Hello,

We make welding torches and their wear parts, and sell them from a catalogue to robot integrators and fabrication shops. We need an air-cooled MIG welding torch for robots that carry their cable inside a hollow arm. Plan for 1,500 a year. We are a turning and milling shop. Two simple moulds are all the tooling we can take on, and assembly is by hand.

It must weld at 350 A without a break, in mixed gas at 15 to 25 L/min, with 1.2 mm steel wire. The supply is 15 to 35 V DC, and 113 V peak when idle. The wrist rolls endlessly at up to 600 degrees/s, and the cable in the arm must not twist.

The neck angle is 45 degrees. With 15 mm of wire showing, the wire's end should lie at least 90 mm off the roll axis and at most 400 mm ahead of the wrist. The last 60 mm must enter a 30 mm gap. The body may not swing beyond a 55 mm radius. Keep the mass below 1.8 kg, cable end included.

Nozzles get knocked: 100 N at the mouth, sideways or upwards with the neck pointing down, must bend nothing for good. The robot stops on its own collision detection. Neck and nozzle must come off by hand, and a neck that is put back must bring the wire's end to within 0.5 mm. The cable must part from the torch without being cut. Wrist, nozzle and outer metal must be insulated from the welding current, tested at 500 V. Some customers blow spatter out with compressed air, so leave them a connection.

The wrist has a 40 H7 recess, a 32 mm clear bore, and a 6 mm dowel hole on a 63 mm circle (ISO 9409-1-63) at 352 degrees. On that circle are our own six M4 holes, at 35, 104, 132, 215, 232 and 325 degrees; 90 is the top, counted anticlockwise as seen from the front. The cable has 70 mm² of copper, is 18 mm over its jacket, and holds a gas hose and a 4.5 mm wire liner.

---

**What a knock does to a bent neck**

The bend's vertex lies 254 mm ahead of the flange's back. The nozzle's mouth is 129 mm beyond it, so at 45 degrees the mouth lies 345 mm forward and 91 mm off the axis. The wire's end lies 355 mm forward and 101 mm off. A sideways 100 N at the mouth gives 100 × 0.345 = 34.5 N m of bending at the flange and 100 × 0.091 = 9.1 N m of twist. These two figures size the structure. The 350 A sizes everything inside it.

**Solid mount or breakaway**

A breakaway clutch would protect the neck, but it adds mass, length and a switch. The robot already stops itself, so the mount is solid. Flange and mount are of aluminium 6061. They hold about 73 cm³ of metal, and in steel would weigh 0.4 kg more, where the mass limit leaves only 0.3 kg. The mount's spigot sits 24 mm deep in the flange, held by two M5 set screws. One 6 mm parallel key stands in the housing, passes through the mount and lies in the flange. Its 0.02 mm of play is 0.02 × 101 / 21 = 0.1 mm at the wire.

**Keeping the current off the wrist**

Insulating bushes round six M4 screws would be small and easily lost. Instead, the barrier is a housing of phenolic laminate, with a wall of 4 mm round the live swivel, or 2 mm under the key and the mount's screws. Only 1 mm is left under the screw holes of the aluminium trim ring at its front. A laminate pilot ring, which also centres the torch in the wrist's recess, lines the flange round the cable. A 1 mm laminate disc parts flange and wrist, but the steel screws bridge it, so I don't count it as a barrier. At the cable catch, where a pocket weakens the housing, 26 N m give about 6 MPa.

**A cable that stands still**

Endless roll rules out letting the cable twist, so the cable ends in a rotary joint. Current through ordinary ball bearings would pit them. Two 6801 bearings with ceramic balls therefore only guide, and three canted-coil rings between them carry the current from a copper rotor to a brass sleeve. Each ring is rated at 200 A and carries 350 / 3 = 117 A if they share evenly. Rotor and sleeve are silver plated where the rings bear.

The sleeve's long nose is also the cable's plug. A threaded union would need spanners inside the wrist. A sprung latch ring, pressed by a button on the waist, releases the plug with 1.6 mm of travel. Two more rings carry the current across, at 175 A each, which leaves less margin. A spring pin drops into the plug's keyway as the wrist turns, so that the bearings turn and not the plug.

**A neck that goes back where it was**

A plain socket 30 mm long with 0.05 mm of play would let the wire's end wander by 0.05 × 215 / 30 = 0.36 mm. With the play of any key added, 0.5 mm is gone. A cone of 24 degrees has no play, and also carries the current. Two dogs of unlike width let the neck in one way only. The wide one has 0.03 mm of play at a radius of 14.7 mm, or 0.2 mm at the wire's end. The narrow one stands free, so that the cone alone centres.

A hand nut, M32 × 1.5, draws the cone in. At 5 N m and a friction of 0.15 it pulls about 1 kN. A knock puts 19.8 N m on the cone. Taken as a couple over 9.7 mm, this wedges outwards with 2 × 2.04 kN × tan 12° = 0.87 kN before friction helps. That leaves little, and at a friction of 0.18 the pull is only 0.84 kN, so the cone isn't shown to hold. When unscrewed, the nut pushes on a snap ring and jacks the cone free.

**Copper for current, steel for knocks**

The conductor is a copper tube, 14 mm outside and 7 mm inside. Its 115 mm² carry 3 A/mm² and lose only about 3 W over 177 mm when cold. Gas and liner share its bore. Alone it would see 18.2 N m / 252 mm³ = 72 MPa at its brazed root, where the copper is soft, and it would bend. So a stainless armour tube, 20 × 1, lies over a glass-and-silicone sheath and is pressed through an insulating bush into the brass connector. Even taking the whole load, the armour sees 16.4 N m / 270 mm³ = 61 MPa. The connector's thinnest wall, under the snap ring's groove, sees 42 MPa. Ahead of the armour the conductor works alone, with 7.5 N m / 186 mm³ = 40 MPa at its thread's root. Copper softened by brazing or welding heat can yield below that. Before release the conductor must be of a copper alloy that stays hard when hot, which isn't in the model yet.

**The hot end**

A brass head screws onto the conductor. It closes a collet on the liner, seats the contact tip in a taper and lets the gas out through six 2 mm holes. A threaded nozzle would have to be turned off past spatter. This one slips on over two spring-wire rings, one of which clicks into a groove. The shell is of copper, 27 mm outside, with a PTFE lining between it and the live brass insert. It stops against a brass band on a PTFE insulator, and a PTFE washer slows the heat from the head. A downward pull can draw the nozzle off, which is also how it is changed.

**Air for spatter**

An M5 port beside the hub feeds a gallery round the sleeve, between two O-rings, and from there the gas way. It leaves the works plugged, with a check valve behind it. The torch has no valve in the gas line, because the liner runs through it. The feeder's valve has to shut during a blast. A hose on the port would wind up as the wrist rolls, so on such robots the port must stay plugged and the air come in at the feeder, through a tee behind its gas valve. Whether the cable's gas hose stands the pressure and passes enough air has to be tested.

**Making 1,500 a year**

Nearly every piece is round, so bar and tube go to the lathe, with bores that must agree cut in one chucking and cross holes drilled in jigs. The two moulds go where a hand or a bend needs them: the ribbed collar, injection moulded in PA6-GF30 round the neck nut, and the silicone boot that seals the neck's root. Conductor, sheath and armour are bent together, with the bend's plane through the middle of the wide dog's slot. Bearings, contact rings, O-rings, spring pin, valve and screws are bought.

**Assembly and service**

The connector is brazed first, before anything that heat would spoil. Collar and boot slide on along the neck, and the front end follows. In the body, the latch goes into the housing before the receiver is bonded and pinned. Ring, mount, key and flange follow, and the cable with its swivel plugs in last. To part the cable, the fitter unbolts the torch, presses the button and draws the torch off. Half a turn of a screw, reached through a hole in the plug, then frees the cable's liner.

**Check against the brief**

- 350 A without a break: to be tested. I estimate that the nozzle's lining comes close to PTFE's 260 °C. A heat run decides, and must also show how evenly the contact rings share and how hot the laminate gets. A lining that gets too hot needs another material, and if a ring on the plug takes over 200 A, a third must be added.
- Gas and 1.2 mm wire: the liner's bore is 2 mm and the tip's 1.4 mm; gas cover to be tested.
- Endless roll: met by layout, as long as no air hose is fitted to the torch; contact wear at 600 degrees/s to be tested.
- Neck 45 degrees, wire's end 101 mm off the axis (at least 90) and 356 mm from the wrist (at most 400): met.
- 30 mm gap: met, with a 27 mm nozzle over the last 74 mm.
- Swing of the body: met, 46 mm at the flange's lug, where 55 mm is allowed.
- Mass: met, 1.51 kg against 1.8 kg, by adding up the pieces; the first torch is to be weighed.
- 100 N at the mouth: open. The conductor's copper must change first. The cone's margin is thin; to be tested, and if the neck shifts, the cone must be longer.
- Neck put back within 0.5 mm: to be tested. The dog allows 0.2 mm at the wire's end, and the wire's play in the tip's bore adds 0.2 mm or more.
- Air connection: the port is there, but with endless roll the target is missed until the air comes in at the feeder.
- Neck and nozzle by hand, cable parted uncut, two moulds: met by layout.
- Wrist interface: met, with a 39.98 mm pilot in the 40 H7 recess, a 21.6 mm cable end in the 32 mm bore, and dowel and screws at the angles given.
- Insulation at 500 V: to be tested on every torch.

The model that follows has neither the conductor's alloy nor the air tee yet. The alloy holds back the release for all customers. The tee, until it has been tried, holds it back only for those who blow out spatter.

design.py (build123d, millimetres) builds the pieces and their assembly, and ends with product, the parts list, where each made piece names the folder of its shop programs. Its other words: bodies: what moves as one, the first standing still; joins: how the copies of a body hold; joints: a tree, each at 0 in the pose drawn; after: joints that move first; holds_by: the pair that keeps a setting, or hand, or load; flexible: thin and springy; stops: copies that meet at the end of a range; couples: gears, screws, belts and cables; springs: their two ends; cables: drawn only; order: each copy with the way it comes from, and how far; show: about six seconds of the product at work; stands: false if it is held, hung or bolted down; mounted: what a wall, door or bench holds; comes_out: pulls right out; along: threaded on before the wire is fixed; prop: only held or worked on; hosted: borne by the machine named in part_of; bends: pressed aside as the other moves; part_of: the larger machine; in_place: wound, tied or threaded where it sits; yearly: how many are made in a year; spec: the ratings, loads, sizes and flows of such a product; drives: what moves each axis; tools: tool points with their payload. Part 1 of 2:

FILE: design.py
"""Through-arm robotic MIG torch: air cooled, 350 A, solid mount, cable swivel, and a neck of 45 degrees that a hand nut clamps in a cone."""
import math
from typing import NamedTuple

from build123d import *


class Round(float):
    """A corner's radius in a profile, where a plain number is a chamfer."""


class Drilled(NamedTuple):
    """A hole: its mouth is sunk to `sink`; with a pitch it is tapped to its depth. It ends in a point, flat, or through."""
    d: float
    depth: float
    sink: float = 0
    pitch: float = 0
    end: str = "point"
    reamed: bool = False

    @property
    def core(self):
        return self.d - self.pitch

    @property
    def core_depth(self):
        return self.depth + 2 * self.pitch


def sin(angle):
    return math.sin(math.radians(angle))


def cos(angle):
    return math.cos(math.radians(angle))


def tan(angle):
    return math.tan(math.radians(angle))


def polar(radius, angle):
    return radius * cos(angle), radius * sin(angle)


def ramped(z, width, bore, root):
    """The profile of a shallow groove in a bore, with both flanks ramped."""
    run = (root - bore) / 2 / tan(RAMP)
    return [(bore, z), (root, z + run), (root, z + width - run), (bore, z + width)]


# Round pieces lie along their own z, from the rear face forward. Profiles are (diameter, z, edge), grooves (z, width, root).
# Angles run from the far side (0) over the top (90) to the near side (180).
TOP, NEAR, BOTTOM = 90, 180, 270
DRILL_POINT = 118
SEAL_CORD, SEAL_GROOVE = 1.5, 2.1  # O-rings, squeezed by a fifth
PIN_PRESS = 0.03  # what is pressed into a reamed hole is so much tight
RAMP = 15  # lead-ins that seals and spring rings ride over

# Stations along the body, from the flange's back
AXIS_Z = 98.1
CABLE_X, FERRULE_X, COUPLER_X, ROTOR_X, SLEEVE_X, LINER_SCREW_X = -24, -22, -21, 8.5, 14, 58
MOUNT_X = HOUSING_X = 10
HUB_SCREW_X, AIR_X, MOUNT_SCREW_X = 19, 21, 54
CATCH_X, LABEL_X, KEY_X, RING_X, RING_SCREW_X = 84, 96.5, 106.5, 117, 131
BODY_KEY_X, RECEIVER_X, RECEIVER_PIN_X, CONNECTOR_X, LINER_JOINT_X = 22, 87.2, 121.5, 124, 134  # the receiver ends clear of the latch ring
COLLAR_X, CONDUCTOR_X, NUT_X, NECK_SEAT_X, SHEATH_X, ARMOUR_X, BOOT_X = 143, 147, 148, 154, 163, 166.5, 171

# The bend, and stations beyond its vertex
VERTEX_X, BEND_ANGLE, BEND_RADIUS = 254, 45, 80
BEND_TANGENT = BEND_RADIUS * tan(BEND_ANGLE / 2)
INSULATOR_S, BAND_S, NOZZLE_S, MOUTH_S = 29, 47, 55, 129
WIRE_S, ARMOUR_S, SHEATH_S, COLLET_S, CONDUCTOR_S, TIP_S = 40, 41, 47.4, 64, 73, 90
STICK_OUT = 15

# Wrist flange: the 40 h7 pilot, 6 mm dowel and pitch circle are those of ISO 9409-1-63; the six M4 are the maker's own pattern, for a wrist or adapter tapped to suit
PLATE_D, PLATE_T, PLATE_EDGE, NEAR_FLAT = 76, 9, 0.4, 34
LUG_FLAT, LUG_TANGENT, LUG_CORNER = 42, 62, 6
HUB_D, HUB_END, STEP_D, FLANGE_L, PILOT_D = 52, 29, 46, 34, 40
FLANGE_HUB = [(HUB_D, PLATE_T), (HUB_D, HUB_END, 0.5), (STEP_D, HUB_END), (STEP_D, FLANGE_L, 0.4)]
HUB_NECK = (PLATE_T, 3.5, 50.6)
FLANGE_BORE = [(PILOT_D, 0, 0.5), (PILOT_D, FLANGE_L, 0.8)]
WRIST_PCD, WRIST_ANGLES = 63, (35, 104, 132, 215, 232, 325)
WRIST_HOLE = Drilled(4.5, PLATE_T, end="through")
WRIST_COUNTERBORE = Drilled(7.6, 6, sink=8, end="flat")
DOWEL_ANGLE, DOWEL_D, DOWEL_L = 352, 6, 12
DOWEL_HOLE = Drilled(DOWEL_D - PIN_PRESS, 6, sink=6.6, end="flat", reamed=True)
FLAT_HOLE_Y, FLAT_HOLE = 10, Drilled(5, 7, sink=6.2, pitch=0.8)
RIM_ANGLE, RIM_POCKET, RIM_POCKET_DEPTH, RIM_HOLE = 118, (10, 6.4), 2.5, Drilled(5, 5, sink=5.8, pitch=0.8)
HUB_SCREW_ANGLES, HUB_SCREW_L, HUB_SCREW_HOLE = (150, BOTTOM), 6, Drilled(5, 8, sink=6.2, pitch=0.8, end="through")
AIR_ANGLE = 15
AIR_BORE = Drilled(8, 7.3, sink=8.8, end="through", reamed=True)
ELBOW_SCREW_R, ELBOW_SCREW_L, ELBOW_SCREW_WAY, ELBOW_SCREW_HOLE = 22.8, 6, Drilled(3.3, 9), Drilled(3, 18, pitch=0.5, end="through")  # from the back
DISC_D, DISC_T, DISC_FLAT, DISC_BORE, DISC_DOWEL_D = 72, 1, 32, 40.5, DOWEL_D - 0.1

# Pilot ring: it centres the torch in the wrist's 40 H7 recess, and lines the flange's bore round the cable
PILOT_PROUD = 4
PILOT_X = -DISC_T - PILOT_PROUD
PILOT_L = MOUNT_X - PILOT_X
PILOT_OUTSIDE = [(PILOT_D - 0.02, 0, 0.6), (PILOT_D - 0.02, -PILOT_X), (PILOT_D + 0.05, 1 - PILOT_X), (PILOT_D + 0.05, PILOT_L, 0.6)]
PILOT_BORE = [(31, 0, 1), (31, PILOT_L)]

# One parallel key, DIN 6885 A, stands in the housing, passes through the mount and clocks both to the flange
BODY_KEY_W, BODY_KEY_L, BODY_KEY_R, BODY_KEY_PLAY = 6, 20, 15.6, 0.02
BODY_KEYWAY_W, BODY_KEYWAY_R = BODY_KEY_W + BODY_KEY_PLAY, BODY_KEY_R + BODY_KEY_W + 0.15

# Mount
MOUNT_D, MOUNT_L, MOUNT_SPIGOT, MOUNT_FLOOR = 48, 52, FLANGE_L - MOUNT_X, 50.5
MOUNT_SPIGOT_D = PILOT_D - 0.04
MOUNT_OUTSIDE = [(MOUNT_SPIGOT_D, 0, 0.8), (MOUNT_SPIGOT_D, MOUNT_SPIGOT), (47, MOUNT_SPIGOT, 0.3), (MOUNT_D, 28), (MOUNT_D, MOUNT_L, 1.2)]
MOUNT_STEP = 34
MOUNT_BORE = [(35, 0, 0.5), (35, MOUNT_STEP, 0.5), (38, MOUNT_STEP), (38, MOUNT_FLOOR, 0.6), (43, MOUNT_FLOOR), (43, MOUNT_L, 0.3)]
MOUNT_SCREW_ANGLES = (175, 205, 355, 25)
MOUNT_SCREW_HOLE = Drilled(3.4, 7.5, sink=7.4, end="through")
HUB_SCREW_SEAT, MOUNT_AIR_HOLE = Drilled(5.5, 0.6, end="flat"), Drilled(8.5, 3.5, end="through")

HOUSING_D, HOUSING_L, WAIST_D, WAIST_ROOT, TAIL_D, REAR_SPIGOT_D, FRONT_SPIGOT_D = 44.6, 136, 41, 37.5, 34.95, 37.95, 39.95
WAIST_GROOVE = (62, 3, WAIST_ROOT)
HOUSING_REAR = [(TAIL_D, 0, 0.8), (TAIL_D, MOUNT_STEP + 0.5), (REAR_SPIGOT_D, MOUNT_STEP + 0.5, 0.5), (REAR_SPIGOT_D, MOUNT_FLOOR),
                (WAIST_D, MOUNT_FLOOR, 0.3), (WAIST_D, 62, 0.6)]
HOUSING_WAIST = [(WAIST_ROOT, 62), (WAIST_ROOT, 65), (WAIST_D, 69)]
HOUSING_NOSE_D, HOUSING_NOSE = 35.8, COLLAR_X - 1 - HOUSING_X  # it runs on into the collar, and keeps the bright ring far from live metal
HOUSING_FRONT = [(WAIST_D, 77.5), (HOUSING_D, 86), (HOUSING_D, RING_X - HOUSING_X, 0.3), (FRONT_SPIGOT_D, RING_X - HOUSING_X),
                 (FRONT_SPIGOT_D, HOUSING_NOSE, 0.6), (HOUSING_NOSE_D, HOUSING_NOSE), (HOUSING_NOSE_D, HOUSING_L, 0.5)]
LATCH_T, SOCKET_D = 6, 26
LATCH_WALL = CATCH_X - LATCH_T / 2 - HOUSING_X
HOUSING_BORE = [(28, 0), (27, 0.5 / tan(RAMP)), (27, 40), (17.5, 40, 0.5), (17.5, 51), (16.1, 53.5), (16.1, LATCH_WALL), (SOCKET_D, LATCH_WALL), (SOCKET_D, HOUSING_L, 0.6)]
MOUNT_SCREW_THREAD = Drilled(3, 6.5, sink=3.4, pitch=0.5)
AIR_SEAL_BORE, AIR_SEAL_CORD, AIR_SEAL_SEAT, AIR_HOLE = 4, 1, Drilled(6.2, 0.8, end="flat"), Drilled(2.5, 5, end="through")
WAIST_PIT_ANGLE, WAIST_PIT = 69, Drilled(3.5, 1.5)  # beside the catch
KEY_RECESS, KEY_RECESS_R, KEY_HOLE = (9, 6), 21.6, Drilled(4, 9.6, sink=4.5, pitch=0.7, end="through")
LABEL_W, LABEL_T, LABEL_GAP = 20.3, 0.2, 28

# Bright ring
RING_D, RING_L = 45, 29
RING_OUTSIDE = [(RING_D, 0, 0.3), (RING_D, RING_L, 0.5)]
RING_BORE = [(40, 0, 0.6), (40, 16.5), (42.6, 16.5), (42.6, RING_L)]  # relieved for the collar
RING_GROOVES = [(5.6, 1, 43.4), (9.8, 0.4, 44.7), (25.8, 0.4, 44.7)]
COUNTERSUNK_HEAD = 2.24  # times the thread, ISO 10642
RING_SCREW_ANGLES = (115, 175, 295, 355)
RING_SCREW_HOLE, RING_SCREW_THREAD = Drilled(2.2, 3, sink=5.55, end="through"), Drilled(2, 4.7, pitch=0.4)

# Air-blast elbow: its plain stem seats on the seal, and a set screw holds it with the port forward. A check valve in the stem keeps the gas in
ELBOW_TIP_R, ELBOW_BLOCK_Z, ELBOW_L, ELBOW_SQUARE, ELBOW_PORT_Z = 17.5, 12.5, 21.5, 9, 17
ELBOW_STEM_D, AIR_PLUG_L, VALVE_D, VALVE_L = AIR_BORE.d - 0.05, 5, 4, 8
ELBOW_OUTSIDE = [(ELBOW_STEM_D, 0, 0.3), (ELBOW_STEM_D, ELBOW_BLOCK_Z), (11.6, ELBOW_BLOCK_Z, 0.5), (11.6, ELBOW_L, Round(1.5))]
ELBOW_PASSAGE, ELBOW_PORT = Drilled(2.5, ELBOW_PORT_Z), Drilled(5, 6.2, sink=5.6, pitch=0.8, end="flat")
VALVE_SEAT, ELBOW_SCREW_SEAT = Drilled(VALVE_D - PIN_PRESS, VALVE_L, end="flat", reamed=True), Drilled(3.1, 0.6, end="flat")
ELBOW_DIMPLE = Drilled(1.5, 0.2)

# Cable catch: a steel button, set blind in an insulating stem. Only their heads are in sight
CATCH_TRAVEL, LATCH_BORE, LATCH_PLAY = 1.6, 16.6, 0.1
LATCH_D = SOCKET_D - CATCH_TRAVEL
STEM_HEAD, STEM_HEAD_T, STEM_HEAD_R, STEM_TIP, BUTTON_CORNER = (6.5, 9), 1.4, 19.8, 3, 1.6
STEM_L = STEM_TIP + STEM_HEAD_R - SOCKET_D / 2
STEM_OUTSIDE = [(2.95, 0, 0.3), (2.95, STEM_TIP), (4.8, STEM_TIP), (4.8, STEM_L)]
BUTTON, BUTTON_T, BUTTON_BEVEL, BUTTON_PEG_L = (6.2, 8.7), 1.2, 0.9, 4
BUTTON_PEG, BUTTON_PEG_HOLE = [(2.95, 0, 0.3), (2.95, BUTTON_PEG_L)], Drilled(3, BUTTON_PEG_L + 0.3)
LATCH_STEM_HOLE = Drilled(3, 4, end="through", reamed=True)
CATCH_POCKET, CATCH_POCKET_R, CATCH_SPRING_R = (6.9, 9.4), 17.6, 14.5
CATCH_SPRING_SEAT, CATCH_HOLE = Drilled(6.4, CATCH_POCKET_R - CATCH_SPRING_R, end="flat"), Drilled(4.9, 5.5, end="through")
CATCH_SPRING_D, CATCH_SPRING_WIRE, CATCH_SPRING_L, CATCH_SPRING_FREE = 6, 0.5, STEM_HEAD_R - CATCH_SPRING_R, 9.2  # 4.3 to 6 N

# Cable swivel
BEARING_BORE, BEARING_D, BEARING_W, BEARING_XS = 12, 21, 5, (21, 41)  # 6801, with ceramic balls: no current crosses them
CONTACT_MEAN, CONTACT_COIL, CONTACT_WIRE, CONTACT_GROOVE = 18.5, 2.7, 0.35, 3  # canted-coil ring
ROTOR_CONTACT_XS, PLUG_CONTACT_XS = (29.2, 33.5, 37.8), (95, 99.5)
GALLERY_SEAL_X, ROTOR_SEAL_X, SLEEVE_SEAL_X, SOCKET_SEAL_X, NECK_SEAL_X = 17, 51, 66, 90.5, 128
PLUG_D, PLUG_SEAL_ROOT, SLEEVE_L, TRACK_D = 15.9, 13.6, 95, 21.1  # plug and track leave room for their silver; the contacts' track is wider than the seats, so that no bearing scrapes it
SLEEVE_OUTSIDE = [(26.9, 0, 0.5), (26.9, 5.2), (25.5, 6.7), (25.5, 35, 1), (PLUG_D, 35), (PLUG_D, SLEEVE_L - 4), (12.4, SLEEVE_L)]
SLEEVE_BORE = [(BEARING_D, 0, 0.6), (BEARING_D, 32), (18, 32), (18, 32.5), (11, 32.5, 0.8), (11, 48), (8, 48), (8, SLEEVE_L, 0.4)]
SLEEVE_TRACK = ramped(12.3, 14.4, BEARING_D, TRACK_D)
GALLERY_GROOVE = (GALLERY_SEAL_X - SLEEVE_X - SEAL_GROOVE / 2, SEAL_GROOVE, 24.6)
PLUG_GROOVE = (SLEEVE_SEAL_X - SLEEVE_X - SEAL_GROOVE / 2, SEAL_GROOVE, PLUG_SEAL_ROOT)
LATCH_GROOVE = (CATCH_X - SLEEVE_X - LATCH_T / 2 - LATCH_PLAY, LATCH_T + 2 * LATCH_PLAY, 13)
CIRCLIP_GROOVE, CIRCLIP_T, CIRCLIP_W = (BEARING_XS[0] - SLEEVE_X - 1.15, 1.1, 22), 1, 1.9  # the groove of DIN 472 21 x 1; the ring has no lugs, and bears on the bearing's outer ring only
AIR_GROOVE, SLEEVE_AIR_HOLE = (42, 6, 12.4), Drilled(3.5, 3.5, end="through")  # the liner's screws are reached through these two holes
KEYWAY_L, KEYWAY_W, KEYWAY_R = 1.5, 3.2, 3
ROTOR_L, ROTOR_THREAD_D, ROTOR_THREAD_L, ROTOR_KEY, GAS_BORE = 52.5, 12, 10.5, 6.05, 6  # M12 x 1; a 6 mm hexagon key
BEARING_SEAT = BEARING_BORE + 0.01  # k5
DRUM_REAR, DRUM_FRONT = BEARING_XS[0] + BEARING_W - ROTOR_X, BEARING_XS[1] - ROTOR_X
ROTOR_RELIEF = (ROTOR_THREAD_L, 1.5, 10.6)
ROTOR_OUTSIDE = [(ROTOR_THREAD_D, 0, 0.7), (ROTOR_THREAD_D, ROTOR_THREAD_L), (BEARING_SEAT, sum(ROTOR_RELIEF[:2])), (BEARING_SEAT, DRUM_REAR), (14.4, DRUM_REAR), (14.4, DRUM_REAR + 0.6),
                 (20.4, DRUM_REAR + 0.6, 0.3), (20.4, DRUM_FRONT - 0.6, 0.3), (14.4, DRUM_FRONT - 0.6), (14.4, DRUM_FRONT), (BEARING_SEAT, DRUM_FRONT),
                 (BEARING_SEAT, DRUM_FRONT + 5.3, 0.3), (10.9, DRUM_FRONT + 5.3), (10.9, ROTOR_L, 0.6)]
ROTOR_BORE = [(7.1, 0), (7.1, 36.5), (6.1, 36.8), (6.1, ROTOR_L, 0.3)]
ROTOR_GROOVES = [(x - ROTOR_X - CONTACT_GROOVE / 2, CONTACT_GROOVE, 16.4) for x in ROTOR_CONTACT_XS]
ROTOR_SEAL_GROOVE = (ROTOR_SEAL_X - ROTOR_X - SEAL_GROOVE / 2, SEAL_GROOVE, 8.6)
LINER_D, LINER_BORE, LINER_GRIP, LINER_GAP, LINER_FUNNEL, WIRE_D = 4.5, 2, 4.4, 1, 3.6, 1.2
LINER_SCREW_ANGLES, LINER_SCREW_L, LINER_SCREW_HOLE = (TOP, BOTTOM), 3, Drilled(3, 3.8, pitch=0.5, end="through")  # two screws clamp the cable's liner on the axis

# Cable end: the gas hose goes on a barb and the strands on a grooved stem; one ferrule is crimped over strands, jacket and hose. The floor seals on the rotor's end
CABLE_D, STRANDS_D, HOSE_D, HOSE_BORE, BARB_L, CRIMP_L, JACKET_GRIP = 18, 15.2, 10, 7.2, 10, 18, 10  # 70 mm2 fill 68% of the strands' room
COUPLER_D, COUPLER_FLOOR = 18, ROTOR_X - COUPLER_X
COUPLER_L, FERRULE_L = COUPLER_FLOOR + ROTOR_THREAD_L, COUPLER_X + BARB_L + CRIMP_L - FERRULE_X
COUPLER_OUTSIDE = [(7, 0), (8.2, 2.5), (8.2, BARB_L), (HOSE_D, BARB_L, 0.4), (HOSE_D, BARB_L + CRIMP_L), (COUPLER_D, BARB_L + CRIMP_L, 0.4), (COUPLER_D, COUPLER_L, 0.6)]
COUPLER_BORE = [(GAS_BORE, 0), (GAS_BORE, COUPLER_FLOOR), (ROTOR_THREAD_D, COUPLER_FLOOR), (ROTOR_THREAD_D, COUPLER_L, 0.4)]
BARB_GROOVES, CRIMP_GROOVES = [(z, 2, 7.6) for z in (3, 6.5)], [(BARB_L + z, 2, 9.4) for z in (3, 8, 13)]
COUPLER_RELIEF, COUPLER_FLATS = (COUPLER_FLOOR, 1.5, 12.3), (COUPLER_FLOOR, 6, 16)
COUPLER_SCREW_Z, COUPLER_SCREW_HOLE = COUPLER_FLOOR + 3.5, Drilled(3, 4.2, pitch=0.5, end="through")
FERRULE_D = 19.6
FERRULE_OUTSIDE = [(FERRULE_D, 0, 0.2), (FERRULE_D, FERRULE_L)]
FERRULE_BORE = [(18.4, 0), (17.6, 1.5), (17.6, JACKET_GRIP), (STRANDS_D, JACKET_GRIP + 2), (STRANDS_D, FERRULE_L)]  # belled, where the cable bends
SHRINK_L, SHRINK_D, SHRINK_BORE = 35, 21.6, 19.2

# Neck seat: a cone of 24 degrees centres the neck and carries the current, the wider of two dogs clocks it, and the hand nut's 5 N m draw it in with 1 kN
CONE_ANGLE, CONE_D, SHANK_BORE, SHANK_D = 24, 22.2, 16, 15.85
DOGS, DOG_D, DOG_R, DOG_L = ((TOP, 8), (BOTTOM, 6)), 29.4, 11.5, 6.2  # angle and width: unlike, so that the neck goes in one way only; they enter before the thread
DOG_PLAYS = (0.03, 0.3)  # the narrow dog stands free, so that the cone alone centres the neck
NUT_THREAD_D, NUT_PITCH, NECK_TRAVEL = 32, 1.5, 36  # M32 x 1.5, greased like the cone
LOCK_TURN = 360 * NECK_TRAVEL / NUT_PITCH


def cone_x(d):
    """The station at which the cone has that diameter."""
    return NECK_SEAT_X - (CONE_D - d) / 2 / tan(CONE_ANGLE / 2)


def cone_d(x):
    return CONE_D + 2 * (x - NECK_SEAT_X) * tan(CONE_ANGLE / 2)


# Receiver: bonded into the housing, and clocked and held by two insulating pins under the bright ring
RECEIVER_REAR_D, RECEIVER_D, RECEIVER_SHOULDER, RECEIVER_FACE = 24.4, SOCKET_D - 0.05, HOUSING_X + HOUSING_L - RECEIVER_X, NECK_SEAT_X - RECEIVER_X
RECEIVER_L, PLUG_FLOOR, SHANK_FLOOR = RECEIVER_FACE + DOG_L, 22.3, CONNECTOR_X - 0.5 - RECEIVER_X
RECEIVER_OUTSIDE = [(RECEIVER_REAR_D, 0, 0.6), (RECEIVER_REAR_D, 27), (RECEIVER_D, 29), (RECEIVER_D, RECEIVER_SHOULDER), (NUT_THREAD_D, RECEIVER_SHOULDER, 0.9),
                    (NUT_THREAD_D, RECEIVER_FACE, 0.9), (DOG_D, RECEIVER_FACE), (DOG_D, RECEIVER_L, 0.5)]
RECEIVER_BORE = [(16, 0, 0.8), (16, PLUG_FLOOR), (GAS_BORE, PLUG_FLOOR, 0.5), (GAS_BORE, SHANK_FLOOR), (SHANK_BORE, SHANK_FLOOR),
                 (SHANK_BORE, cone_x(SHANK_BORE) - RECEIVER_X), (cone_d(NECK_SEAT_X + 1), RECEIVER_FACE + 1), (cone_d(NECK_SEAT_X + 1), RECEIVER_L)]
RECEIVER_GROOVES = [(x - RECEIVER_X - CONTACT_GROOVE / 2, CONTACT_GROOVE, 20.5) for x in PLUG_CONTACT_XS]
SOCKET_SEAL_GROOVE = (SOCKET_SEAL_X - RECEIVER_X - SEAL_GROOVE / 2, SEAL_GROOVE, 18.35)  # the seal stays here, and never passes the latch
KEY_SEAT, KEY_SCREW_L = Drilled(4.2, 2.5, end="flat"), 12
RECEIVER_PIN_ANGLES, RECEIVER_PIN_L, RECEIVER_PIN_SEAT = (TOP, BOTTOM), 10, Drilled(6, 3.2, sink=6.5, end="flat", reamed=True)
RECEIVER_PIN_HOLE = Drilled(RECEIVER_PIN_SEAT.d, 7.5, sink=6.8, end="through", reamed=True)
RECEIVER_PIN_OUTSIDE = [(RECEIVER_PIN_SEAT.d + PIN_PRESS, z, 0.5) for z in (0, RECEIVER_PIN_L)]

# The plug's key is a sprung pin: the plug latches at any angle, and the pin drops into its keyway as soon as the wrist turns it
PLUG_PIN_SPOT, PLUG_PIN_D, PLUG_PIN_STROKE, PLUNGER_D, PLUNGER_L, PLUNGER_LIP = (0, 5.85), 2.8, 2.7, 4, 10.7, 2.5
PLUG_PIN_HOLE = Drilled(PLUNGER_D + 0.05, PLUNGER_L, end="flat")

# Neck nut
NUT_D, NUT_L, NUT_LIP, NUT_EDGE, NUT_THREAD_L = 36, 15.5, 13, 1, 10
NUT_OUTSIDE = [(NUT_D, 0, 0.3), (NUT_D, NUT_L, NUT_EDGE)]
NUT_BORE = [(NUT_THREAD_D, 0, 0.3), (NUT_THREAD_D, NUT_LIP), (26.3, NUT_LIP), (26.3, NUT_L)]
NUT_RELIEF = (NUT_THREAD_L, NUT_LIP - NUT_THREAD_L, 32.3)

# Collar and nose boot
COLLAR_L, COLLAR_PARTING, COLLAR_RIM, COLLAR_KNEE = 31, 3.3, 5, 19.5
COLLAR_OUTSIDE = [(41.7, 0), (41.9, COLLAR_PARTING), (44, COLLAR_PARTING), (43.9, COLLAR_RIM), (42, COLLAR_RIM), (40.4, COLLAR_KNEE, Round(20)), (35.5, COLLAR_L, Round(1.5))]
NUT_REAR = NUT_X - COLLAR_X
COLLAR_BORE = [(36.6, 0), (36.4, NUT_REAR - 0.5), (NUT_D, NUT_REAR + 0.5), (NUT_D, NUT_REAR + NUT_L - NUT_EDGE), (NUT_D - 2 * NUT_EDGE, NUT_REAR + NUT_L),
               (31.2, NUT_REAR + NUT_L), (31.4, COLLAR_L)]
RIB_COUNT, RIB_R, RIB_AT, RIB_L, RIB_LEAN = 20, 1.2, 20.6, 14, 3
INDEX_ANGLE, INDEX_R, INDEX_AT, INDEX_L = 238, 1.9, 20.8, 15.5
PAD_ANGLE, PAD, PAD_Z, PAD_AT, PAD_LEAN = 121, (10, 5), 21.5, 19.95, 4.5
BOOT_L = 23
BOOT_LIP = [(31.8, 0), (31.7, 1)]  # it wipes the collar's bore, and keeps fume out
BOOT_OUTSIDE = BOOT_LIP + [(29.8, 2.4), (29.6, 5), (27.4, 15, Round(40)), (23.5, BOOT_L, Round(1))]
BOOT_BORE = [(27.2, 0), (24.6, 3), (24.6, 10), (21.8, 10), (21.8, 13.5), (19, 13.5), (19, BOOT_L)]  # stretched by 5% onto socket, bush and armour

# Neck: conductor, sheath and armour
ARMOUR_D, SHEATH_D, CONDUCTOR_D, CONDUCTOR_BORE = 20, 18, 14, 7
HEAD_THREAD_L, COLLET_THREAD_L, CONDUCTOR_EDGE = 19, 11, 0.5  # M14 x 1 outside, M8 x 1 inside

# Neck connector: the conductor is brazed into it, and the armour is held in its socket by an insulating bush
CONNECTOR_L, CONNECTOR_FLANGE_D, NECK_SOCKET_D, NECK_SOCKET_BORE = 57, 30, 26, 23
FLANGE_REAR, FLANGE_FRONT = NECK_SEAT_X + 0.6 - CONNECTOR_X, NUT_X + NUT_LIP - CONNECTOR_X  # clear of the receiver's face: only the cone bears
BRAZE_FLOOR, BUSH_FLOOR = CONDUCTOR_X - CONNECTOR_X, SHEATH_X - CONNECTOR_X
CONNECTOR_OUTSIDE = [(SHANK_D, 0, 1), (SHANK_D, cone_x(SHANK_D) - CONNECTOR_X), (cone_d(CONNECTOR_X + FLANGE_REAR), FLANGE_REAR), (CONNECTOR_FLANGE_D, FLANGE_REAR, 0.4),
                     (CONNECTOR_FLANGE_D, FLANGE_FRONT, 0.2), (NECK_SOCKET_D, FLANGE_FRONT), (NECK_SOCKET_D, CONNECTOR_L, 0.5)]
GUIDE_D, GUIDE_L, GAS_FLUTES, GAS_FLUTE_R, GAS_FLUTE = 4.6, 15, 4, 2.4, Drilled(2, 17.5, end="flat")  # both liners end in the guide
CONNECTOR_BORE = [(GUIDE_D, 0, 1), (GUIDE_D, GUIDE_L), (GAS_BORE, GUIDE_L + (GAS_BORE - GUIDE_D) / 2 / tan(DRILL_POINT / 2)), (GAS_BORE, BRAZE_FLOOR),
                  (CONDUCTOR_D + 0.1, BRAZE_FLOOR), (CONDUCTOR_D + 0.1, BUSH_FLOOR, 0.5), (NECK_SOCKET_BORE, BUSH_FLOOR), (NECK_SOCKET_BORE, CONNECTOR_L, 0.4)]
CONNECTOR_GROOVE = (NECK_SEAL_X - CONNECTOR_X - SEAL_GROOVE / 2, SEAL_GROOVE, PLUG_SEAL_ROOT)
NUT_PLAY, SNAP_T, SNAP_W = 0.2, 1.2, 2.3  # snap ring SW 26: the nut pushes on it as it is unscrewed
SNAP_GROOVE = (NUT_X + NUT_L + NUT_PLAY - CONNECTOR_X, SNAP_T + 0.1, 25)
SLOT_R, SLOT_L, SLOT_CORNER, SLOT_LEAD = DOG_R - 0.2, 7.2, 1.5, 0.5  # for the dogs
BUSH_L, BUSH_STEP, BUSH_PRESS = 21.5, ARMOUR_X - SHEATH_X, 0.06  # it stands out of the socket, and the sheath out of the armour, for 3.5 mm of creepage
BUSH_OUTSIDE = [(NECK_SOCKET_BORE + BUSH_PRESS, 0, 0.4), (NECK_SOCKET_BORE + BUSH_PRESS, BUSH_L)]
BUSH_BORE = [(SHEATH_D + 0.1, 0), (SHEATH_D + 0.1, BUSH_STEP), (ARMOUR_D - BUSH_PRESS, BUSH_STEP), (ARMOUR_D - BUSH_PRESS, BUSH_L, 0.5)]

# Neck insulator and brass band
WASHER_T = 2  # a PTFE washer and an air gap keep the heat of head and conductor off the insulator
INSULATOR_L, INSULATOR_SHOULDER, BAND_L = NOZZLE_S - WASHER_T - INSULATOR_S, BAND_S - INSULATOR_S, NOZZLE_S - BAND_S
BAND_SEAT, WASHER_SEAT, PTFE_PRESS = 23, 25, 0.08  # the step between them is shut in by insulator and washer, and keeps the band on
INSULATOR_OUTSIDE = [(23, 0, Round(0.8)), (30.5, 4.5, Round(3)), (31, INSULATOR_SHOULDER, 0.3), (BAND_SEAT + PTFE_PRESS, INSULATOR_SHOULDER), (BAND_SEAT + PTFE_PRESS, INSULATOR_L, 0.4)]
INSULATOR_STEP = ARMOUR_S + 1 - INSULATOR_S  # clear of the armour: the soft end of the sheath presses it against the head
INSULATOR_BORE = [(20.8, 0), (20.8, INSULATOR_STEP), (18.3, INSULATOR_STEP), (18.3, INSULATOR_SHOULDER), (15.5, INSULATOR_SHOULDER), (15.5, INSULATOR_L)]
BAND_OUTSIDE = [(29, 0, 0.3), (29, BAND_L, 0.6)]
BAND_BORE = [(BAND_SEAT, 0, 0.4), (BAND_SEAT, BAND_L - WASHER_T), (WASHER_SEAT, BAND_L - WASHER_T), (WASHER_SEAT, BAND_L)]
WASHER_OUTSIDE, WASHER_BORE = [(WASHER_SEAT + PTFE_PRESS, 0, 0.3), (WASHER_SEAT + PTFE_PRESS, WASHER_T)], [(14.2, 0), (14.2, WASHER_T)]

# Retaining head, liner collet and contact tip
HEAD_L, HEAD_FLOOR, HEAD_NOSE_D, CHAMBER_D, LINER_WAY = 51, CONDUCTOR_S - NOZZLE_S, 15, 10, 4.7
COLLET_CONE, TIP_SEAT = 60, 20  # included angles
CONE_Z, TIP_Z, TIP_CONE_L, TIP_HEEL_D = 25.5, TIP_S - NOZZLE_S, 4.5, 4.8
TIP_CONE_D = TIP_HEEL_D + 2 * TIP_CONE_L * tan(TIP_SEAT / 2)
HEAD_OUTSIDE = [(19.4, 0, 0.4), (19.4, 20), (HEAD_NOSE_D, 22), (HEAD_NOSE_D, 36), (11, HEAD_L, 0.4)]
HEAD_REAR_BORE = [(CONDUCTOR_D, 0, 0.4), (CONDUCTOR_D, HEAD_FLOOR), (CHAMBER_D, HEAD_FLOOR), (CHAMBER_D, CONE_Z), (LINER_WAY, CONE_Z + (CHAMBER_D - LINER_WAY) / 2 / tan(COLLET_CONE / 2))]
HEAD_FRONT_BORE = [(LINER_WAY, TIP_Z - (TIP_HEEL_D - LINER_WAY) / 2 / tan(TIP_SEAT / 2)), (TIP_CONE_D, TIP_Z + TIP_CONE_L), (7, TIP_Z + TIP_CONE_L), (7, 41), (8, 41), (8, HEAD_L, 0.3)]
HEAD_RELIEF = (HEAD_FLOOR - 2, 2, 14.3)
FRICTION_ZS, FRICTION_WIRE, FRICTION_R, FRICTION_SWEEP, FRICTION_FREE = (6.5, 13), 1.1, 9.4, 340, -9  # coiled more open, to a radius of 9.65
HEAD_GROOVES = [(z - 0.6, 1.2, 17.2) for z in FRICTION_ZS]
GAS_HOLES, GAS_HOLE_Z, GAS_HOLE = 6, 24, Drilled(2, 3.5, end="through")
HEAD_FLATS = (28, 8, 13)  # z, width, across
COLLET_D, COLLET_NOSE_D, COLLET_THREAD, COLLET_SLIT, COLLET_SLIT_Z = 8, 5.9, 10, 1.2, 11
COLLET_KNEE = NOZZLE_S + CONE_Z + (CHAMBER_D - COLLET_D) / 2 / tan(COLLET_CONE / 2) - COLLET_S
COLLET_L = COLLET_KNEE + (COLLET_D - COLLET_NOSE_D) / 2 / tan(COLLET_CONE / 2)
COLLET_OUTSIDE = [(COLLET_D, 0, 0.6), (COLLET_D, COLLET_KNEE), (COLLET_NOSE_D, COLLET_L)]
COLLET_BORE = [(5.5, 0), (5.5, 16.5), (LINER_GRIP, 16.8), (LINER_GRIP, COLLET_L)]
TIP_L, TIP_D, TIP_BORE_D = 38, 8, 1.4
TIP_OUTSIDE = [(TIP_HEEL_D, 0), (TIP_CONE_D, TIP_CONE_L), (TIP_CONE_D, 6.7), (TIP_D, 7.5), (TIP_D, 27), (5.5, TIP_L, Round(1.5))]
TIP_BORE = [(3.4, 0), (TIP_BORE_D, 1 / tan(30)), (TIP_BORE_D, TIP_L)]
TIP_RELIEF, TIP_FLATS = (16, 1.5, 6.6), (19.5, 6, 7)

NOZZLE_L, LINING_L, INSERT_Z, INSERT_L = MOUTH_S - NOZZLE_S, 33, 1.5, 18.5
NOZZLE_OUTSIDE = [(27, 0, 0.3), (27, 52), (26.2, 64), (20, NOZZLE_L, Round(0.8))]
NOZZLE_BORE = [(24.5, 0, 0.3), (24.5, LINING_L), (23, LINING_L), (23, 57), (16, 72), (16, NOZZLE_L, 0.3)]
NOZZLE_LINE, NOZZLE_CRIMP = (63.6, 0.4, 25.8), (8, 1.2, 26.3)
LINING_GROOVE, LINING_BEAD = (*NOZZLE_CRIMP[:2], 23.75), 21  # the crimp is rolled through the lining into the insert's groove, and locks all three
LINING_OUTSIDE = [(24.58, 0), (24.58, LINING_L, 0.4)]
LINING_BORE = [(21.7, 0, 0.3), (21.7, INSERT_Z + INSERT_L), (20.5, INSERT_Z + INSERT_L), (20.5, LINING_L)]
INSERT_D, INSERT_MOUTH, INSERT_SEAT = 21.79, 21.4, 19.5
INSERT_OUTSIDE = [(INSERT_D, 0), (INSERT_D, INSERT_L, 0.3)]  # knurled
INSERT_BORE = [(INSERT_MOUTH, 0), (INSERT_SEAT, (INSERT_MOUTH - INSERT_SEAT) / 2 / tan(RAMP)), (INSERT_SEAT, INSERT_L)]
INSERT_GROOVE = (NOZZLE_CRIMP[0] - INSERT_Z, NOZZLE_CRIMP[1], LINING_BEAD)
DETENT_GROOVE = ramped(FRICTION_ZS[0] - INSERT_Z - 0.6, 2.3, INSERT_SEAT, 20)  # the ring sits on its rear flank, and draws the nozzle home


def half_section(outside, bore=None):
    """The sketch that a round piece is revolved from; without a bore it is solid."""
    corners = outside + (bore or [(0, outside[0][1]), (0, outside[-1][1])])[::-1]
    with BuildSketch() as half:
        Polygon(*[(d / 2, z) for d, z, *_ in corners], align=None)
        for d, z, edge in [corner for corner in corners if len(corner) == 3]:
            (fillet if isinstance(edge, Round) else chamfer)(half.vertices().sort_by_distance((d / 2, z, 0))[0], edge)
    return Plane.XZ * half.sketch


def cut_grooves(*grooves, inside=False):
    for z, width, root in grooves:
        low, high = (0, root) if inside else (root, root + 12)
        revolve(half_section([(high, z), (high, z + width)], [(low, z), (low, z + width)]), Axis.Z, mode=Mode.SUBTRACT)


def cut_recess(profile):
    revolve(half_section(profile), Axis.Z, mode=Mode.SUBTRACT)


def add_bead(z, width, outer, inner):
    revolve(half_section([(outer, z), (outer, z + width)], [(inner, z), (inner, z + width)]), Axis.Z)


def key_outline(width):
    with BuildSketch(mode=Mode.PRIVATE) as seat:
        SlotOverall(BODY_KEY_L + BODY_KEY_PLAY, width)
    return seat.sketch


def cut_key_seat(width, z):
    extrude(radial(TOP, BODY_KEY_R, z) * key_outline(width), BODY_KEY_W, mode=Mode.SUBTRACT)


def cut_flats(z, width, across):
    """Two spanner flats, top and bottom."""
    with Locations(*[(0, side * across, z) for side in (-1, 1)]):
        Box(2 * across, across, width, align=(Align.CENTER, Align.CENTER, Align.MIN), mode=Mode.SUBTRACT)


def cut_holes(hole, places):
    """Drills the hole along -z of each place."""
    depth = hole.depth if hole.end == "through" else hole.core_depth
    above = 0.1
    wall = [(hole.sink + 2 * above, above), (hole.d, -(hole.sink - hole.d) / 2)] if hole.sink else [(hole.d, above)]
    wall += [(hole.d, -hole.depth)] + [(hole.core, -hole.depth), (hole.core, -depth)] * (depth > hole.depth)
    tip = depth + (hole.end == "point") * hole.core / 2 / tan(DRILL_POINT / 2)
    with BuildPart(mode=Mode.PRIVATE) as drill:
        revolve(half_section(wall, [(0, above), (0, -tip)]), Axis.Z)
    with Locations(*places):
        add(drill.part, mode=Mode.SUBTRACT)


def radial(angle, radius, z):
    """A place on a round piece: its z points outward, its x along the piece."""
    return Plane((*polar(radius, angle), z), x_dir=(0, 0, 1), z_dir=(*polar(1, angle), 0)).location


def on_front(spot, z):
    return Location((*spot, z))


def on_back(spot, z=0):
    return Location((*spot, z), (180, 0, 0))


def plate_outline():
    """Round, with a flat on the near side and a lug on the far side."""
    x, y = polar(PLATE_D / 2, LUG_TANGENT)
    lug_y, flat_y = y - (LUG_FLAT - x) / tan(LUG_TANGENT), math.sqrt((PLATE_D / 2) ** 2 - NEAR_FLAT ** 2)
    with BuildSketch() as plate:
        with BuildLine():
            FilletPolyline((x, -y), (LUG_FLAT, -lug_y), (LUG_FLAT, lug_y), (x, y), radius=LUG_CORNER)
            RadiusArc((x, y), (-NEAR_FLAT, flat_y), -PLATE_D / 2)
            Line((-NEAR_FLAT, flat_y), (-NEAR_FLAT, -flat_y))
            RadiusArc((-NEAR_FLAT, -flat_y), (x, -y), -PLATE_D / 2)
        make_face()
    return plate.sketch


WRIST_SPOTS, DOWEL_SPOT = [polar(WRIST_PCD / 2, a) for a in WRIST_ANGLES], polar(WRIST_PCD / 2, DOWEL_ANGLE)
ELBOW_SCREW_SPOT = polar(ELBOW_SCREW_R, AIR_ANGLE)
FLAT_HOLE_PLACES = [radial(NEAR, NEAR_FLAT, PLATE_T / 2) * Pos(0, side * FLAT_HOLE_Y, 0) for side in (-1, 1)]
GAS_FLUTE_SPOTS = [polar(GAS_FLUTE_R, k * 360 / GAS_FLUTES) for k in range(GAS_FLUTES)]
LINER_SCREW_PLACES = [radial(a, ROTOR_OUTSIDE[-1][0] / 2, LINER_SCREW_X - ROTOR_X) for a in LINER_SCREW_ANGLES]
RIM_PLACE = radial(RIM_ANGLE, PLATE_D / 2 - RIM_POCKET_DEPTH, PLATE_T / 2)


def make_wrist_flange():
    with BuildPart() as flange:
        extrude(plate_outline(), PLATE_T, dir=(0, 0, 1))
        chamfer(flange.edges().filter_by(Plane.XY), PLATE_EDGE)
        revolve(half_section(FLANGE_HUB), Axis.Z)
        cut_grooves(HUB_NECK)
        revolve(half_section([(PILOT_D + 2 * FLANGE_BORE[0][2], 0), (PILOT_D, FLANGE_BORE[0][2]), (PILOT_D, FLANGE_L - FLANGE_BORE[1][2]),
                              (PILOT_D + 2 * FLANGE_BORE[1][2], FLANGE_L)]), Axis.Z, mode=Mode.SUBTRACT)
        for hole in (WRIST_HOLE, WRIST_COUNTERBORE):
            cut_holes(hole, [on_front(spot, PLATE_T) for spot in WRIST_SPOTS])
        cut_holes(DOWEL_HOLE, [on_back(DOWEL_SPOT)])
        cut_holes(FLAT_HOLE, FLAT_HOLE_PLACES)
        with BuildSketch(Plane(RIM_PLACE)):
            SlotOverall(*RIM_POCKET, rotation=90)
        extrude(amount=RIM_POCKET_DEPTH + 1, mode=Mode.SUBTRACT)
        cut_holes(RIM_HOLE, [RIM_PLACE])
        cut_holes(HUB_SCREW_HOLE, [radial(a, HUB_D / 2, HUB_SCREW_X) for a in HUB_SCREW_ANGLES])
        cut_holes(AIR_BORE, [radial(AIR_ANGLE, HUB_D / 2, AIR_X)])
        for hole in (ELBOW_SCREW_WAY, ELBOW_SCREW_HOLE):
            cut_holes(hole, [on_back(ELBOW_SCREW_SPOT)])
        Box(BODY_KEYWAY_W, BODY_KEYWAY_R, FLANGE_L, align=(Align.CENTER, Align.MIN, Align.MIN), mode=Mode.SUBTRACT)
    return flange.part


def disc_outline():
    with BuildSketch() as disc:
        Circle(DISC_D / 2)
        with Locations((-DISC_FLAT, 0)):
            Rectangle(DISC_D, DISC_D, align=(Align.MAX, Align.CENTER), mode=Mode.SUBTRACT)
    return disc.sketch


def make_insulating_disc():
    with BuildPart() as disc:
        extrude(disc_outline(), DISC_T)
        Hole(DISC_BORE / 2)
        with Locations(*WRIST_SPOTS):
            Hole(WRIST_HOLE.d / 2)
        with Locations(DOWEL_SPOT):
            Hole(DISC_DOWEL_D / 2)
    return disc.part


def make_pilot_ring():
    return turned(PILOT_OUTSIDE, PILOT_BORE)


def make_mount():
    with BuildPart() as mount:
        revolve(half_section(MOUNT_OUTSIDE, MOUNT_BORE), Axis.Z)
        cut_key_seat(BODY_KEYWAY_W, BODY_KEY_X - MOUNT_X)
        cut_holes(MOUNT_SCREW_HOLE, [radial(a, MOUNT_D / 2, MOUNT_SCREW_X - MOUNT_X) for a in MOUNT_SCREW_ANGLES])
        cut_holes(HUB_SCREW_SEAT, [radial(a, PILOT_D / 2, HUB_SCREW_X - MOUNT_X) for a in HUB_SCREW_ANGLES])
        cut_holes(MOUNT_AIR_HOLE, [radial(AIR_ANGLE, PILOT_D / 2, AIR_X - MOUNT_X)])
    return mount.part


def make_housing():
    catch, key = radial(TOP, CATCH_POCKET_R, CATCH_X - HOUSING_X), radial(TOP, KEY_RECESS_R, KEY_X - HOUSING_X)
    with BuildPart() as housing:
        revolve(half_section(HOUSING_REAR + HOUSING_WAIST + HOUSING_FRONT, HOUSING_BORE), Axis.Z)
        for place, size in ((catch, CATCH_POCKET), (key, KEY_RECESS)):
            with BuildSketch(Plane(place)):
                RectangleRounded(*size, BUTTON_CORNER)
            extrude(amount=HOUSING_D / 2 - CATCH_POCKET_R, mode=Mode.SUBTRACT)
        cut_holes(CATCH_SPRING_SEAT, [catch])
        cut_holes(CATCH_HOLE, [catch])
        cut_holes(KEY_HOLE, [key])
        cut_holes(MOUNT_SCREW_THREAD, [radial(a, REAR_SPIGOT_D / 2, MOUNT_SCREW_X - HOUSING_X) for a in MOUNT_SCREW_ANGLES])
        cut_holes(RING_SCREW_THREAD, [radial(a, FRONT_SPIGOT_D / 2, RING_SCREW_X - HOUSING_X) for a in RING_SCREW_ANGLES])
        for hole in (AIR_SEAL_SEAT, AIR_HOLE):
            cut_holes(hole, [radial(AIR_ANGLE, ELBOW_TIP_R, AIR_X - HOUSING_X)])
        cut_key_seat(BODY_KEY_W, BODY_KEY_X - HOUSING_X)
        cut_holes(RECEIVER_PIN_HOLE, [radial(a, FRONT_SPIGOT_D / 2, RECEIVER_PIN_X - HOUSING_X) for a in RECEIVER_PIN_ANGLES])
        cut_holes(WAIST_PIT, [radial(WAIST_PIT_ANGLE, WAIST_D / 2, CATCH_X - HOUSING_X)])
    return housing.part


def make_blue_band():
    """Self-adhesive film; the gap between its ends lies on top."""
    inner, outer = HOUSING_D, HOUSING_D + 2 * LABEL_T
    with BuildPart() as band:
        revolve(half_section([(outer, 0), (outer, LABEL_W)], [(inner, 0), (inner, LABEL_W)]), Axis.Z, 360 - LABEL_GAP)
    return band.part


def make_bright_ring():
    with BuildPart() as ring:
        revolve(half_section(RING_OUTSIDE, RING_BORE), Axis.Z)
        cut_grooves(*RING_GROOVES)
        cut_holes(RING_SCREW_HOLE, [radial(a, RING_D / 2, RING_SCREW_X - RING_X) for a in RING_SCREW_ANGLES])
    return ring.part


def make_air_elbow():
    with BuildPart() as elbow:
        revolve(half_section(ELBOW_OUTSIDE), Axis.Z)
        Box(ELBOW_SQUARE, ELBOW_SQUARE, 2 * ELBOW_L, mode=Mode.INTERSECT)
        for hole in (VALVE_SEAT, ELBOW_PASSAGE):
            cut_holes(hole, [on_back((0, 0))])
        cut_holes(ELBOW_SCREW_SEAT, [radial(NEAR, ELBOW_STEM_D / 2, ELBOW_SCREW_R - ELBOW_TIP_R)])
        cut_holes(ELBOW_DIMPLE, [radial(BOTTOM, ELBOW_SQUARE / 2, ELBOW_PORT_Z)])
        cut_holes(ELBOW_PORT, [radial(0, ELBOW_SQUARE / 2, ELBOW_PORT_Z)])
    return elbow.part


def make_latch_ring():
    """Its bore lies off centre, so that the lower rim stands in the plug's groove."""
    with BuildPart() as latch:
        with BuildSketch():
            Circle(LATCH_D / 2)
            with Locations((0, CATCH_TRAVEL / 2)):
                Circle(LATCH_BORE / 2, mode=Mode.SUBTRACT)
        extrude(amount=LATCH_T - LATCH_PLAY)
        cut_holes(LATCH_STEM_HOLE, [radial(TOP, LATCH_D / 2, (LATCH_T - LATCH_PLAY) / 2)])
    return latch.part


def make_catch_stem():
    with BuildPart() as stem:
        revolve(half_section(STEM_OUTSIDE), Axis.Z)
        with BuildSketch(Plane.XY.offset(STEM_L)):
            RectangleRounded(*STEM_HEAD, BUTTON_CORNER)
        extrude(amount=STEM_HEAD_T)
        cut_holes(BUTTON_PEG_HOLE, [on_front((0, 0), STEM_L + STEM_HEAD_T)])
    return stem.part


def make_catch_button():
    with BuildPart() as button:
        revolve(half_section(BUTTON_PEG), Axis.Z)
        with BuildSketch(Plane.XY.offset(BUTTON_PEG_L)):
            RectangleRounded(*BUTTON, BUTTON_CORNER)
        extrude(amount=BUTTON_T)
        chamfer(button.edges().group_by(Axis.Z)[-1], BUTTON_BEVEL)
    return button.part


def make_catch_spring():
    return tube(CATCH_SPRING_D, CATCH_SPRING_D - 2 * CATCH_SPRING_WIRE, CATCH_SPRING_L)

def make_swivel_sleeve():
    with BuildPart() as sleeve:
        revolve(half_section(SLEEVE_OUTSIDE, SLEEVE_BORE), Axis.Z)
        cut_recess(SLEEVE_TRACK)
        cut_grooves(GALLERY_GROOVE, LATCH_GROOVE, PLUG_GROOVE)
        cut_grooves(CIRCLIP_GROOVE, AIR_GROOVE, inside=True)
        cut_holes(SLEEVE_AIR_HOLE, [radial(a, PLUG_D / 2, LINER_SCREW_X - SLEEVE_X) for a in LINER_SCREW_ANGLES])
        with BuildSketch(Plane(radial(TOP, KEYWAY_R, SLEEVE_L))):
            SlotCenterToCenter(2 * KEYWAY_L, KEYWAY_W)
        extrude(amount=PLUG_D / 2, mode=Mode.SUBTRACT)
    return sleeve.part


def make_swivel_rotor():
    with BuildPart() as rotor:
        revolve(half_section(ROTOR_OUTSIDE, ROTOR_BORE), Axis.Z)
        cut_grooves(ROTOR_RELIEF, ROTOR_SEAL_GROOVE, *ROTOR_GROOVES)
        with BuildSketch():  # a long key, through the plug, holds it while the coupler is tightened
            RegularPolygon(ROTOR_KEY / 2, 6, major_radius=False)
        extrude(amount=ROTOR_L, mode=Mode.SUBTRACT)
        cut_holes(LINER_SCREW_HOLE, LINER_SCREW_PLACES)
    return rotor.part


def make_crimp_coupler():
    with BuildPart() as coupler:
        revolve(half_section(COUPLER_OUTSIDE, COUPLER_BORE), Axis.Z)
        cut_grooves(COUPLER_RELIEF, inside=True)
        cut_grooves(*BARB_GROOVES, *CRIMP_GROOVES)
        cut_flats(*COUPLER_FLATS)
        cut_holes(COUPLER_SCREW_HOLE, [radial(NEAR, COUPLER_D / 2, COUPLER_SCREW_Z)])
    return coupler.part


def make_crimp_ferrule():
    return turned(FERRULE_OUTSIDE, FERRULE_BORE)


def make_receiver():
    with BuildPart() as receiver:
        revolve(half_section(RECEIVER_OUTSIDE, RECEIVER_BORE), Axis.Z)
        cut_grooves(SOCKET_SEAL_GROOVE, *RECEIVER_GROOVES, inside=True)
        with BuildSketch(Plane.XY.offset(RECEIVER_FACE)):  # two dogs are left standing at the mouth
            Circle(DOG_D)
            for angle, width in DOGS:
                with PolarLocations(DOG_R, 1, angle):
                    Rectangle(DOG_D / 4, width, align=(Align.MIN, Align.CENTER), mode=Mode.SUBTRACT)
        extrude(amount=DOG_L, mode=Mode.SUBTRACT)
        cut_holes(KEY_SEAT, [radial(TOP, RECEIVER_REAR_D / 2, KEY_X - RECEIVER_X)])
        cut_holes(RECEIVER_PIN_SEAT, [radial(a, RECEIVER_D / 2, RECEIVER_PIN_X - RECEIVER_X) for a in RECEIVER_PIN_ANGLES])
        cut_holes(PLUG_PIN_HOLE, [on_back(PLUG_PIN_SPOT, PLUG_FLOOR)])
    return receiver.part


def make_receiver_pin():
    return turned(RECEIVER_PIN_OUTSIDE)


def make_neck_nut():
    with BuildPart() as nut:
        revolve(half_section(NUT_OUTSIDE, NUT_BORE), Axis.Z)
        cut_grooves(NUT_RELIEF, inside=True)
    return nut.part


def grip_rib(radius, length):
    with BuildPart(mode=Mode.PRIVATE) as rib:
        revolve(half_section([(2 * radius, 0), (1.8 * radius, length, Round(0.75 * radius))]), Axis.Z)
    return rib.part


def make_collar():
    with BuildPart() as collar:
        revolve(half_section(COLLAR_OUTSIDE, COLLAR_BORE), Axis.Z)
        with Locations(*[Rot(Z=INDEX_ANGLE + k * 360 / RIB_COUNT) * Pos(RIB_AT, 0, COLLAR_RIM - 0.5) * Rot(Y=-RIB_LEAN) for k in range(1, RIB_COUNT)]):
            add(grip_rib(RIB_R, RIB_L))
        index = Rot(Z=INDEX_ANGLE) * Pos(INDEX_AT, 0, COLLAR_PARTING - 0.5) * Rot(Y=-RIB_LEAN) * grip_rib(INDEX_R, INDEX_L)
        add(index.split(Plane.XY.offset(COLLAR_PARTING)))  # the taller rib counts the turns
        with BuildSketch(Plane(radial(PAD_ANGLE, PAD_AT, PAD_Z) * Rot(Y=PAD_LEAN))):  # thumb pad
            SlotOverall(*PAD)
        extrude(amount=-1.6)
    return collar.part


def make_nose_boot():
    return turned(BOOT_OUTSIDE, BOOT_BORE)


def make_neck_connector():
    with BuildPart() as connector:
        revolve(half_section(CONNECTOR_OUTSIDE, CONNECTOR_BORE), Axis.Z)
        cut_grooves(CONNECTOR_GROOVE, SNAP_GROOVE)
        for (angle, width), play in zip(DOGS, DOG_PLAYS):
            half = (width + play) / 2
            with BuildSketch(Plane(radial(angle, SLOT_R, FLANGE_REAR))) as slot:
                Polygon((-1, -half - SLOT_LEAD - 1), (SLOT_LEAD, -half), (SLOT_L, -half), (SLOT_L, half), (SLOT_LEAD, half), (-1, half + SLOT_LEAD + 1), align=None)
                fillet(slot.vertices().group_by(Axis.X)[-1], SLOT_CORNER)
            extrude(amount=SLOT_R, mode=Mode.SUBTRACT)
        cut_holes(GAS_FLUTE, [on_back(spot) for spot in GAS_FLUTE_SPOTS])
    return connector.part


def make_neck_bush():
    return turned(BUSH_OUTSIDE, BUSH_BORE)


def neck_straights(start_x, end_s):
    return VERTEX_X - BEND_TANGENT - start_x, end_s - BEND_TANGENT


def neck_layer(outer, inner, start_x, end_s):
    """One of the tubes that are bent together: along z, then down toward -y."""
    vertex = VERTEX_X - start_x
    with BuildPart() as layer:
        with BuildLine(Plane.YZ) as path:
            FilletPolyline((0, 0), (0, vertex), (-end_s * sin(BEND_ANGLE), vertex + end_s * cos(BEND_ANGLE)), radius=BEND_RADIUS)
        with BuildSketch():
            Circle(outer / 2)
            Circle(inner / 2, mode=Mode.SUBTRACT)
        sweep(path=path.line)
    return layer.part


def make_neck_conductor():
    end = Location((0, 0, VERTEX_X - CONDUCTOR_X), (BEND_ANGLE, 0, 0)) * Pos(0, 0, CONDUCTOR_S)
    with BuildPart() as conductor:
        add(neck_layer(CONDUCTOR_D, CONDUCTOR_BORE, CONDUCTOR_X, CONDUCTOR_S))
        chamfer([e for e in conductor.edges().filter_by(GeomType.CIRCLE) if abs(e.radius - CONDUCTOR_D / 2) < 0.01
                 and min(e.arc_center.length, (e.arc_center - end.position).length) < 0.01], CONDUCTOR_EDGE)
        cut_holes(Drilled(COLLET_D, COLLET_THREAD_L, end="through"), [end])
    return conductor.part


def make_neck_sheath():
    return neck_layer(SHEATH_D, CONDUCTOR_D, SHEATH_X, SHEATH_S)


def make_neck_armour():
    return neck_layer(ARMOUR_D, SHEATH_D, ARMOUR_X, ARMOUR_S)


def make_neck_liner():
    """Its rear end is countersunk, to take the wire from the cable's liner."""
    with BuildPart() as liner:
        add(neck_layer(LINER_D, LINER_BORE, LINER_JOINT_X, TIP_S))
        cut_recess([(LINER_FUNNEL, 0), (LINER_BORE / 2, (LINER_FUNNEL - LINER_BORE / 2) / 2 / tan(30))])
    return liner.part


def turned(outside, bore=None):
    with BuildPart() as piece:
        revolve(half_section(outside, bore), Axis.Z)
    return piece.part


def tube(outer, inner, length):
    return turned([(outer, 0), (outer, length)], [(inner, 0), (inner, length)])


def make_neck_insulator():
    return turned(INSULATOR_OUTSIDE, INSULATOR_BORE)


def make_brass_band():
    return turned(BAND_OUTSIDE, BAND_BORE)


def make_shock_washer():
    return turned(WASHER_OUTSIDE, WASHER_BORE)


def make_retaining_head():
    with BuildPart() as head:
        revolve(half_section(HEAD_OUTSIDE, HEAD_REAR_BORE + HEAD_FRONT_BORE), Axis.Z)
        cut_grooves(*HEAD_GROOVES)
        cut_grooves(HEAD_RELIEF, inside=True)
        cut_flats(*HEAD_FLATS)
        cut_holes(GAS_HOLE, [radial(k * 360 / GAS_HOLES, HEAD_NOSE_D / 2, GAS_HOLE_Z) for k in range(GAS_HOLES)])
    return head.part


def make_friction_ring():
    """Drawn 0.2 into the nozzle's insert, on which it presses; the rear one clicks into its groove."""
    return wire_ring(2 * FRICTION_R, FRICTION_WIRE, FRICTION_SWEEP)


def make_liner_collet():
    with BuildPart() as collet:
        revolve(half_section(COLLET_OUTSIDE, COLLET_BORE), Axis.Z)
        with BuildSketch(Plane.XY.offset(COLLET_SLIT_Z)):  # four fingers; the gas leaves between them
            Rectangle(2 * COLLET_D, COLLET_SLIT)
            Rectangle(COLLET_SLIT, 2 * COLLET_D)
        extrude(amount=COLLET_L, mode=Mode.SUBTRACT)
    return collet.part


def make_contact_tip():
    with BuildPart() as tip:
        revolve(half_section(TIP_OUTSIDE, TIP_BORE), Axis.Z)
        cut_grooves(TIP_RELIEF)
        cut_flats(*TIP_FLATS)
    return tip.part


def nozzle_blank():
    with BuildPart() as blank:
        revolve(half_section(NOZZLE_OUTSIDE, NOZZLE_BORE), Axis.Z)
        cut_grooves(NOZZLE_LINE)
    return blank.part


def make_nozzle_shell():
    """As it is once crimped on the lining."""
    z, width, bead = LINING_GROOVE
    with BuildPart() as shell:
        add(nozzle_blank())
        add_bead(z, width, NOZZLE_CRIMP[2], bead)
        cut_grooves(NOZZLE_CRIMP)
    return shell.part


def make_nozzle_lining():
    """As it is once the shell is crimped on it."""
    with BuildPart() as lining:
        revolve(half_section(LINING_OUTSIDE, LINING_BORE), Axis.Z)
        add_bead(*LINING_GROOVE, LINING_BEAD)
        cut_grooves(LINING_GROOVE)
    return lining.part


def make_nozzle_insert():
    with BuildPart() as insert:
        revolve(half_section(INSERT_OUTSIDE, INSERT_BORE), Axis.Z)
        cut_recess(DETENT_GROOVE)
        cut_grooves(INSERT_GROOVE)
    return insert.part


# Bought parts
SOCKET_HEADS = {4: (7, 3)}  # ISO 4762: head and key
COUNTERSUNK_KEYS = {2: 1.3, 3: 2}  # ISO 10642
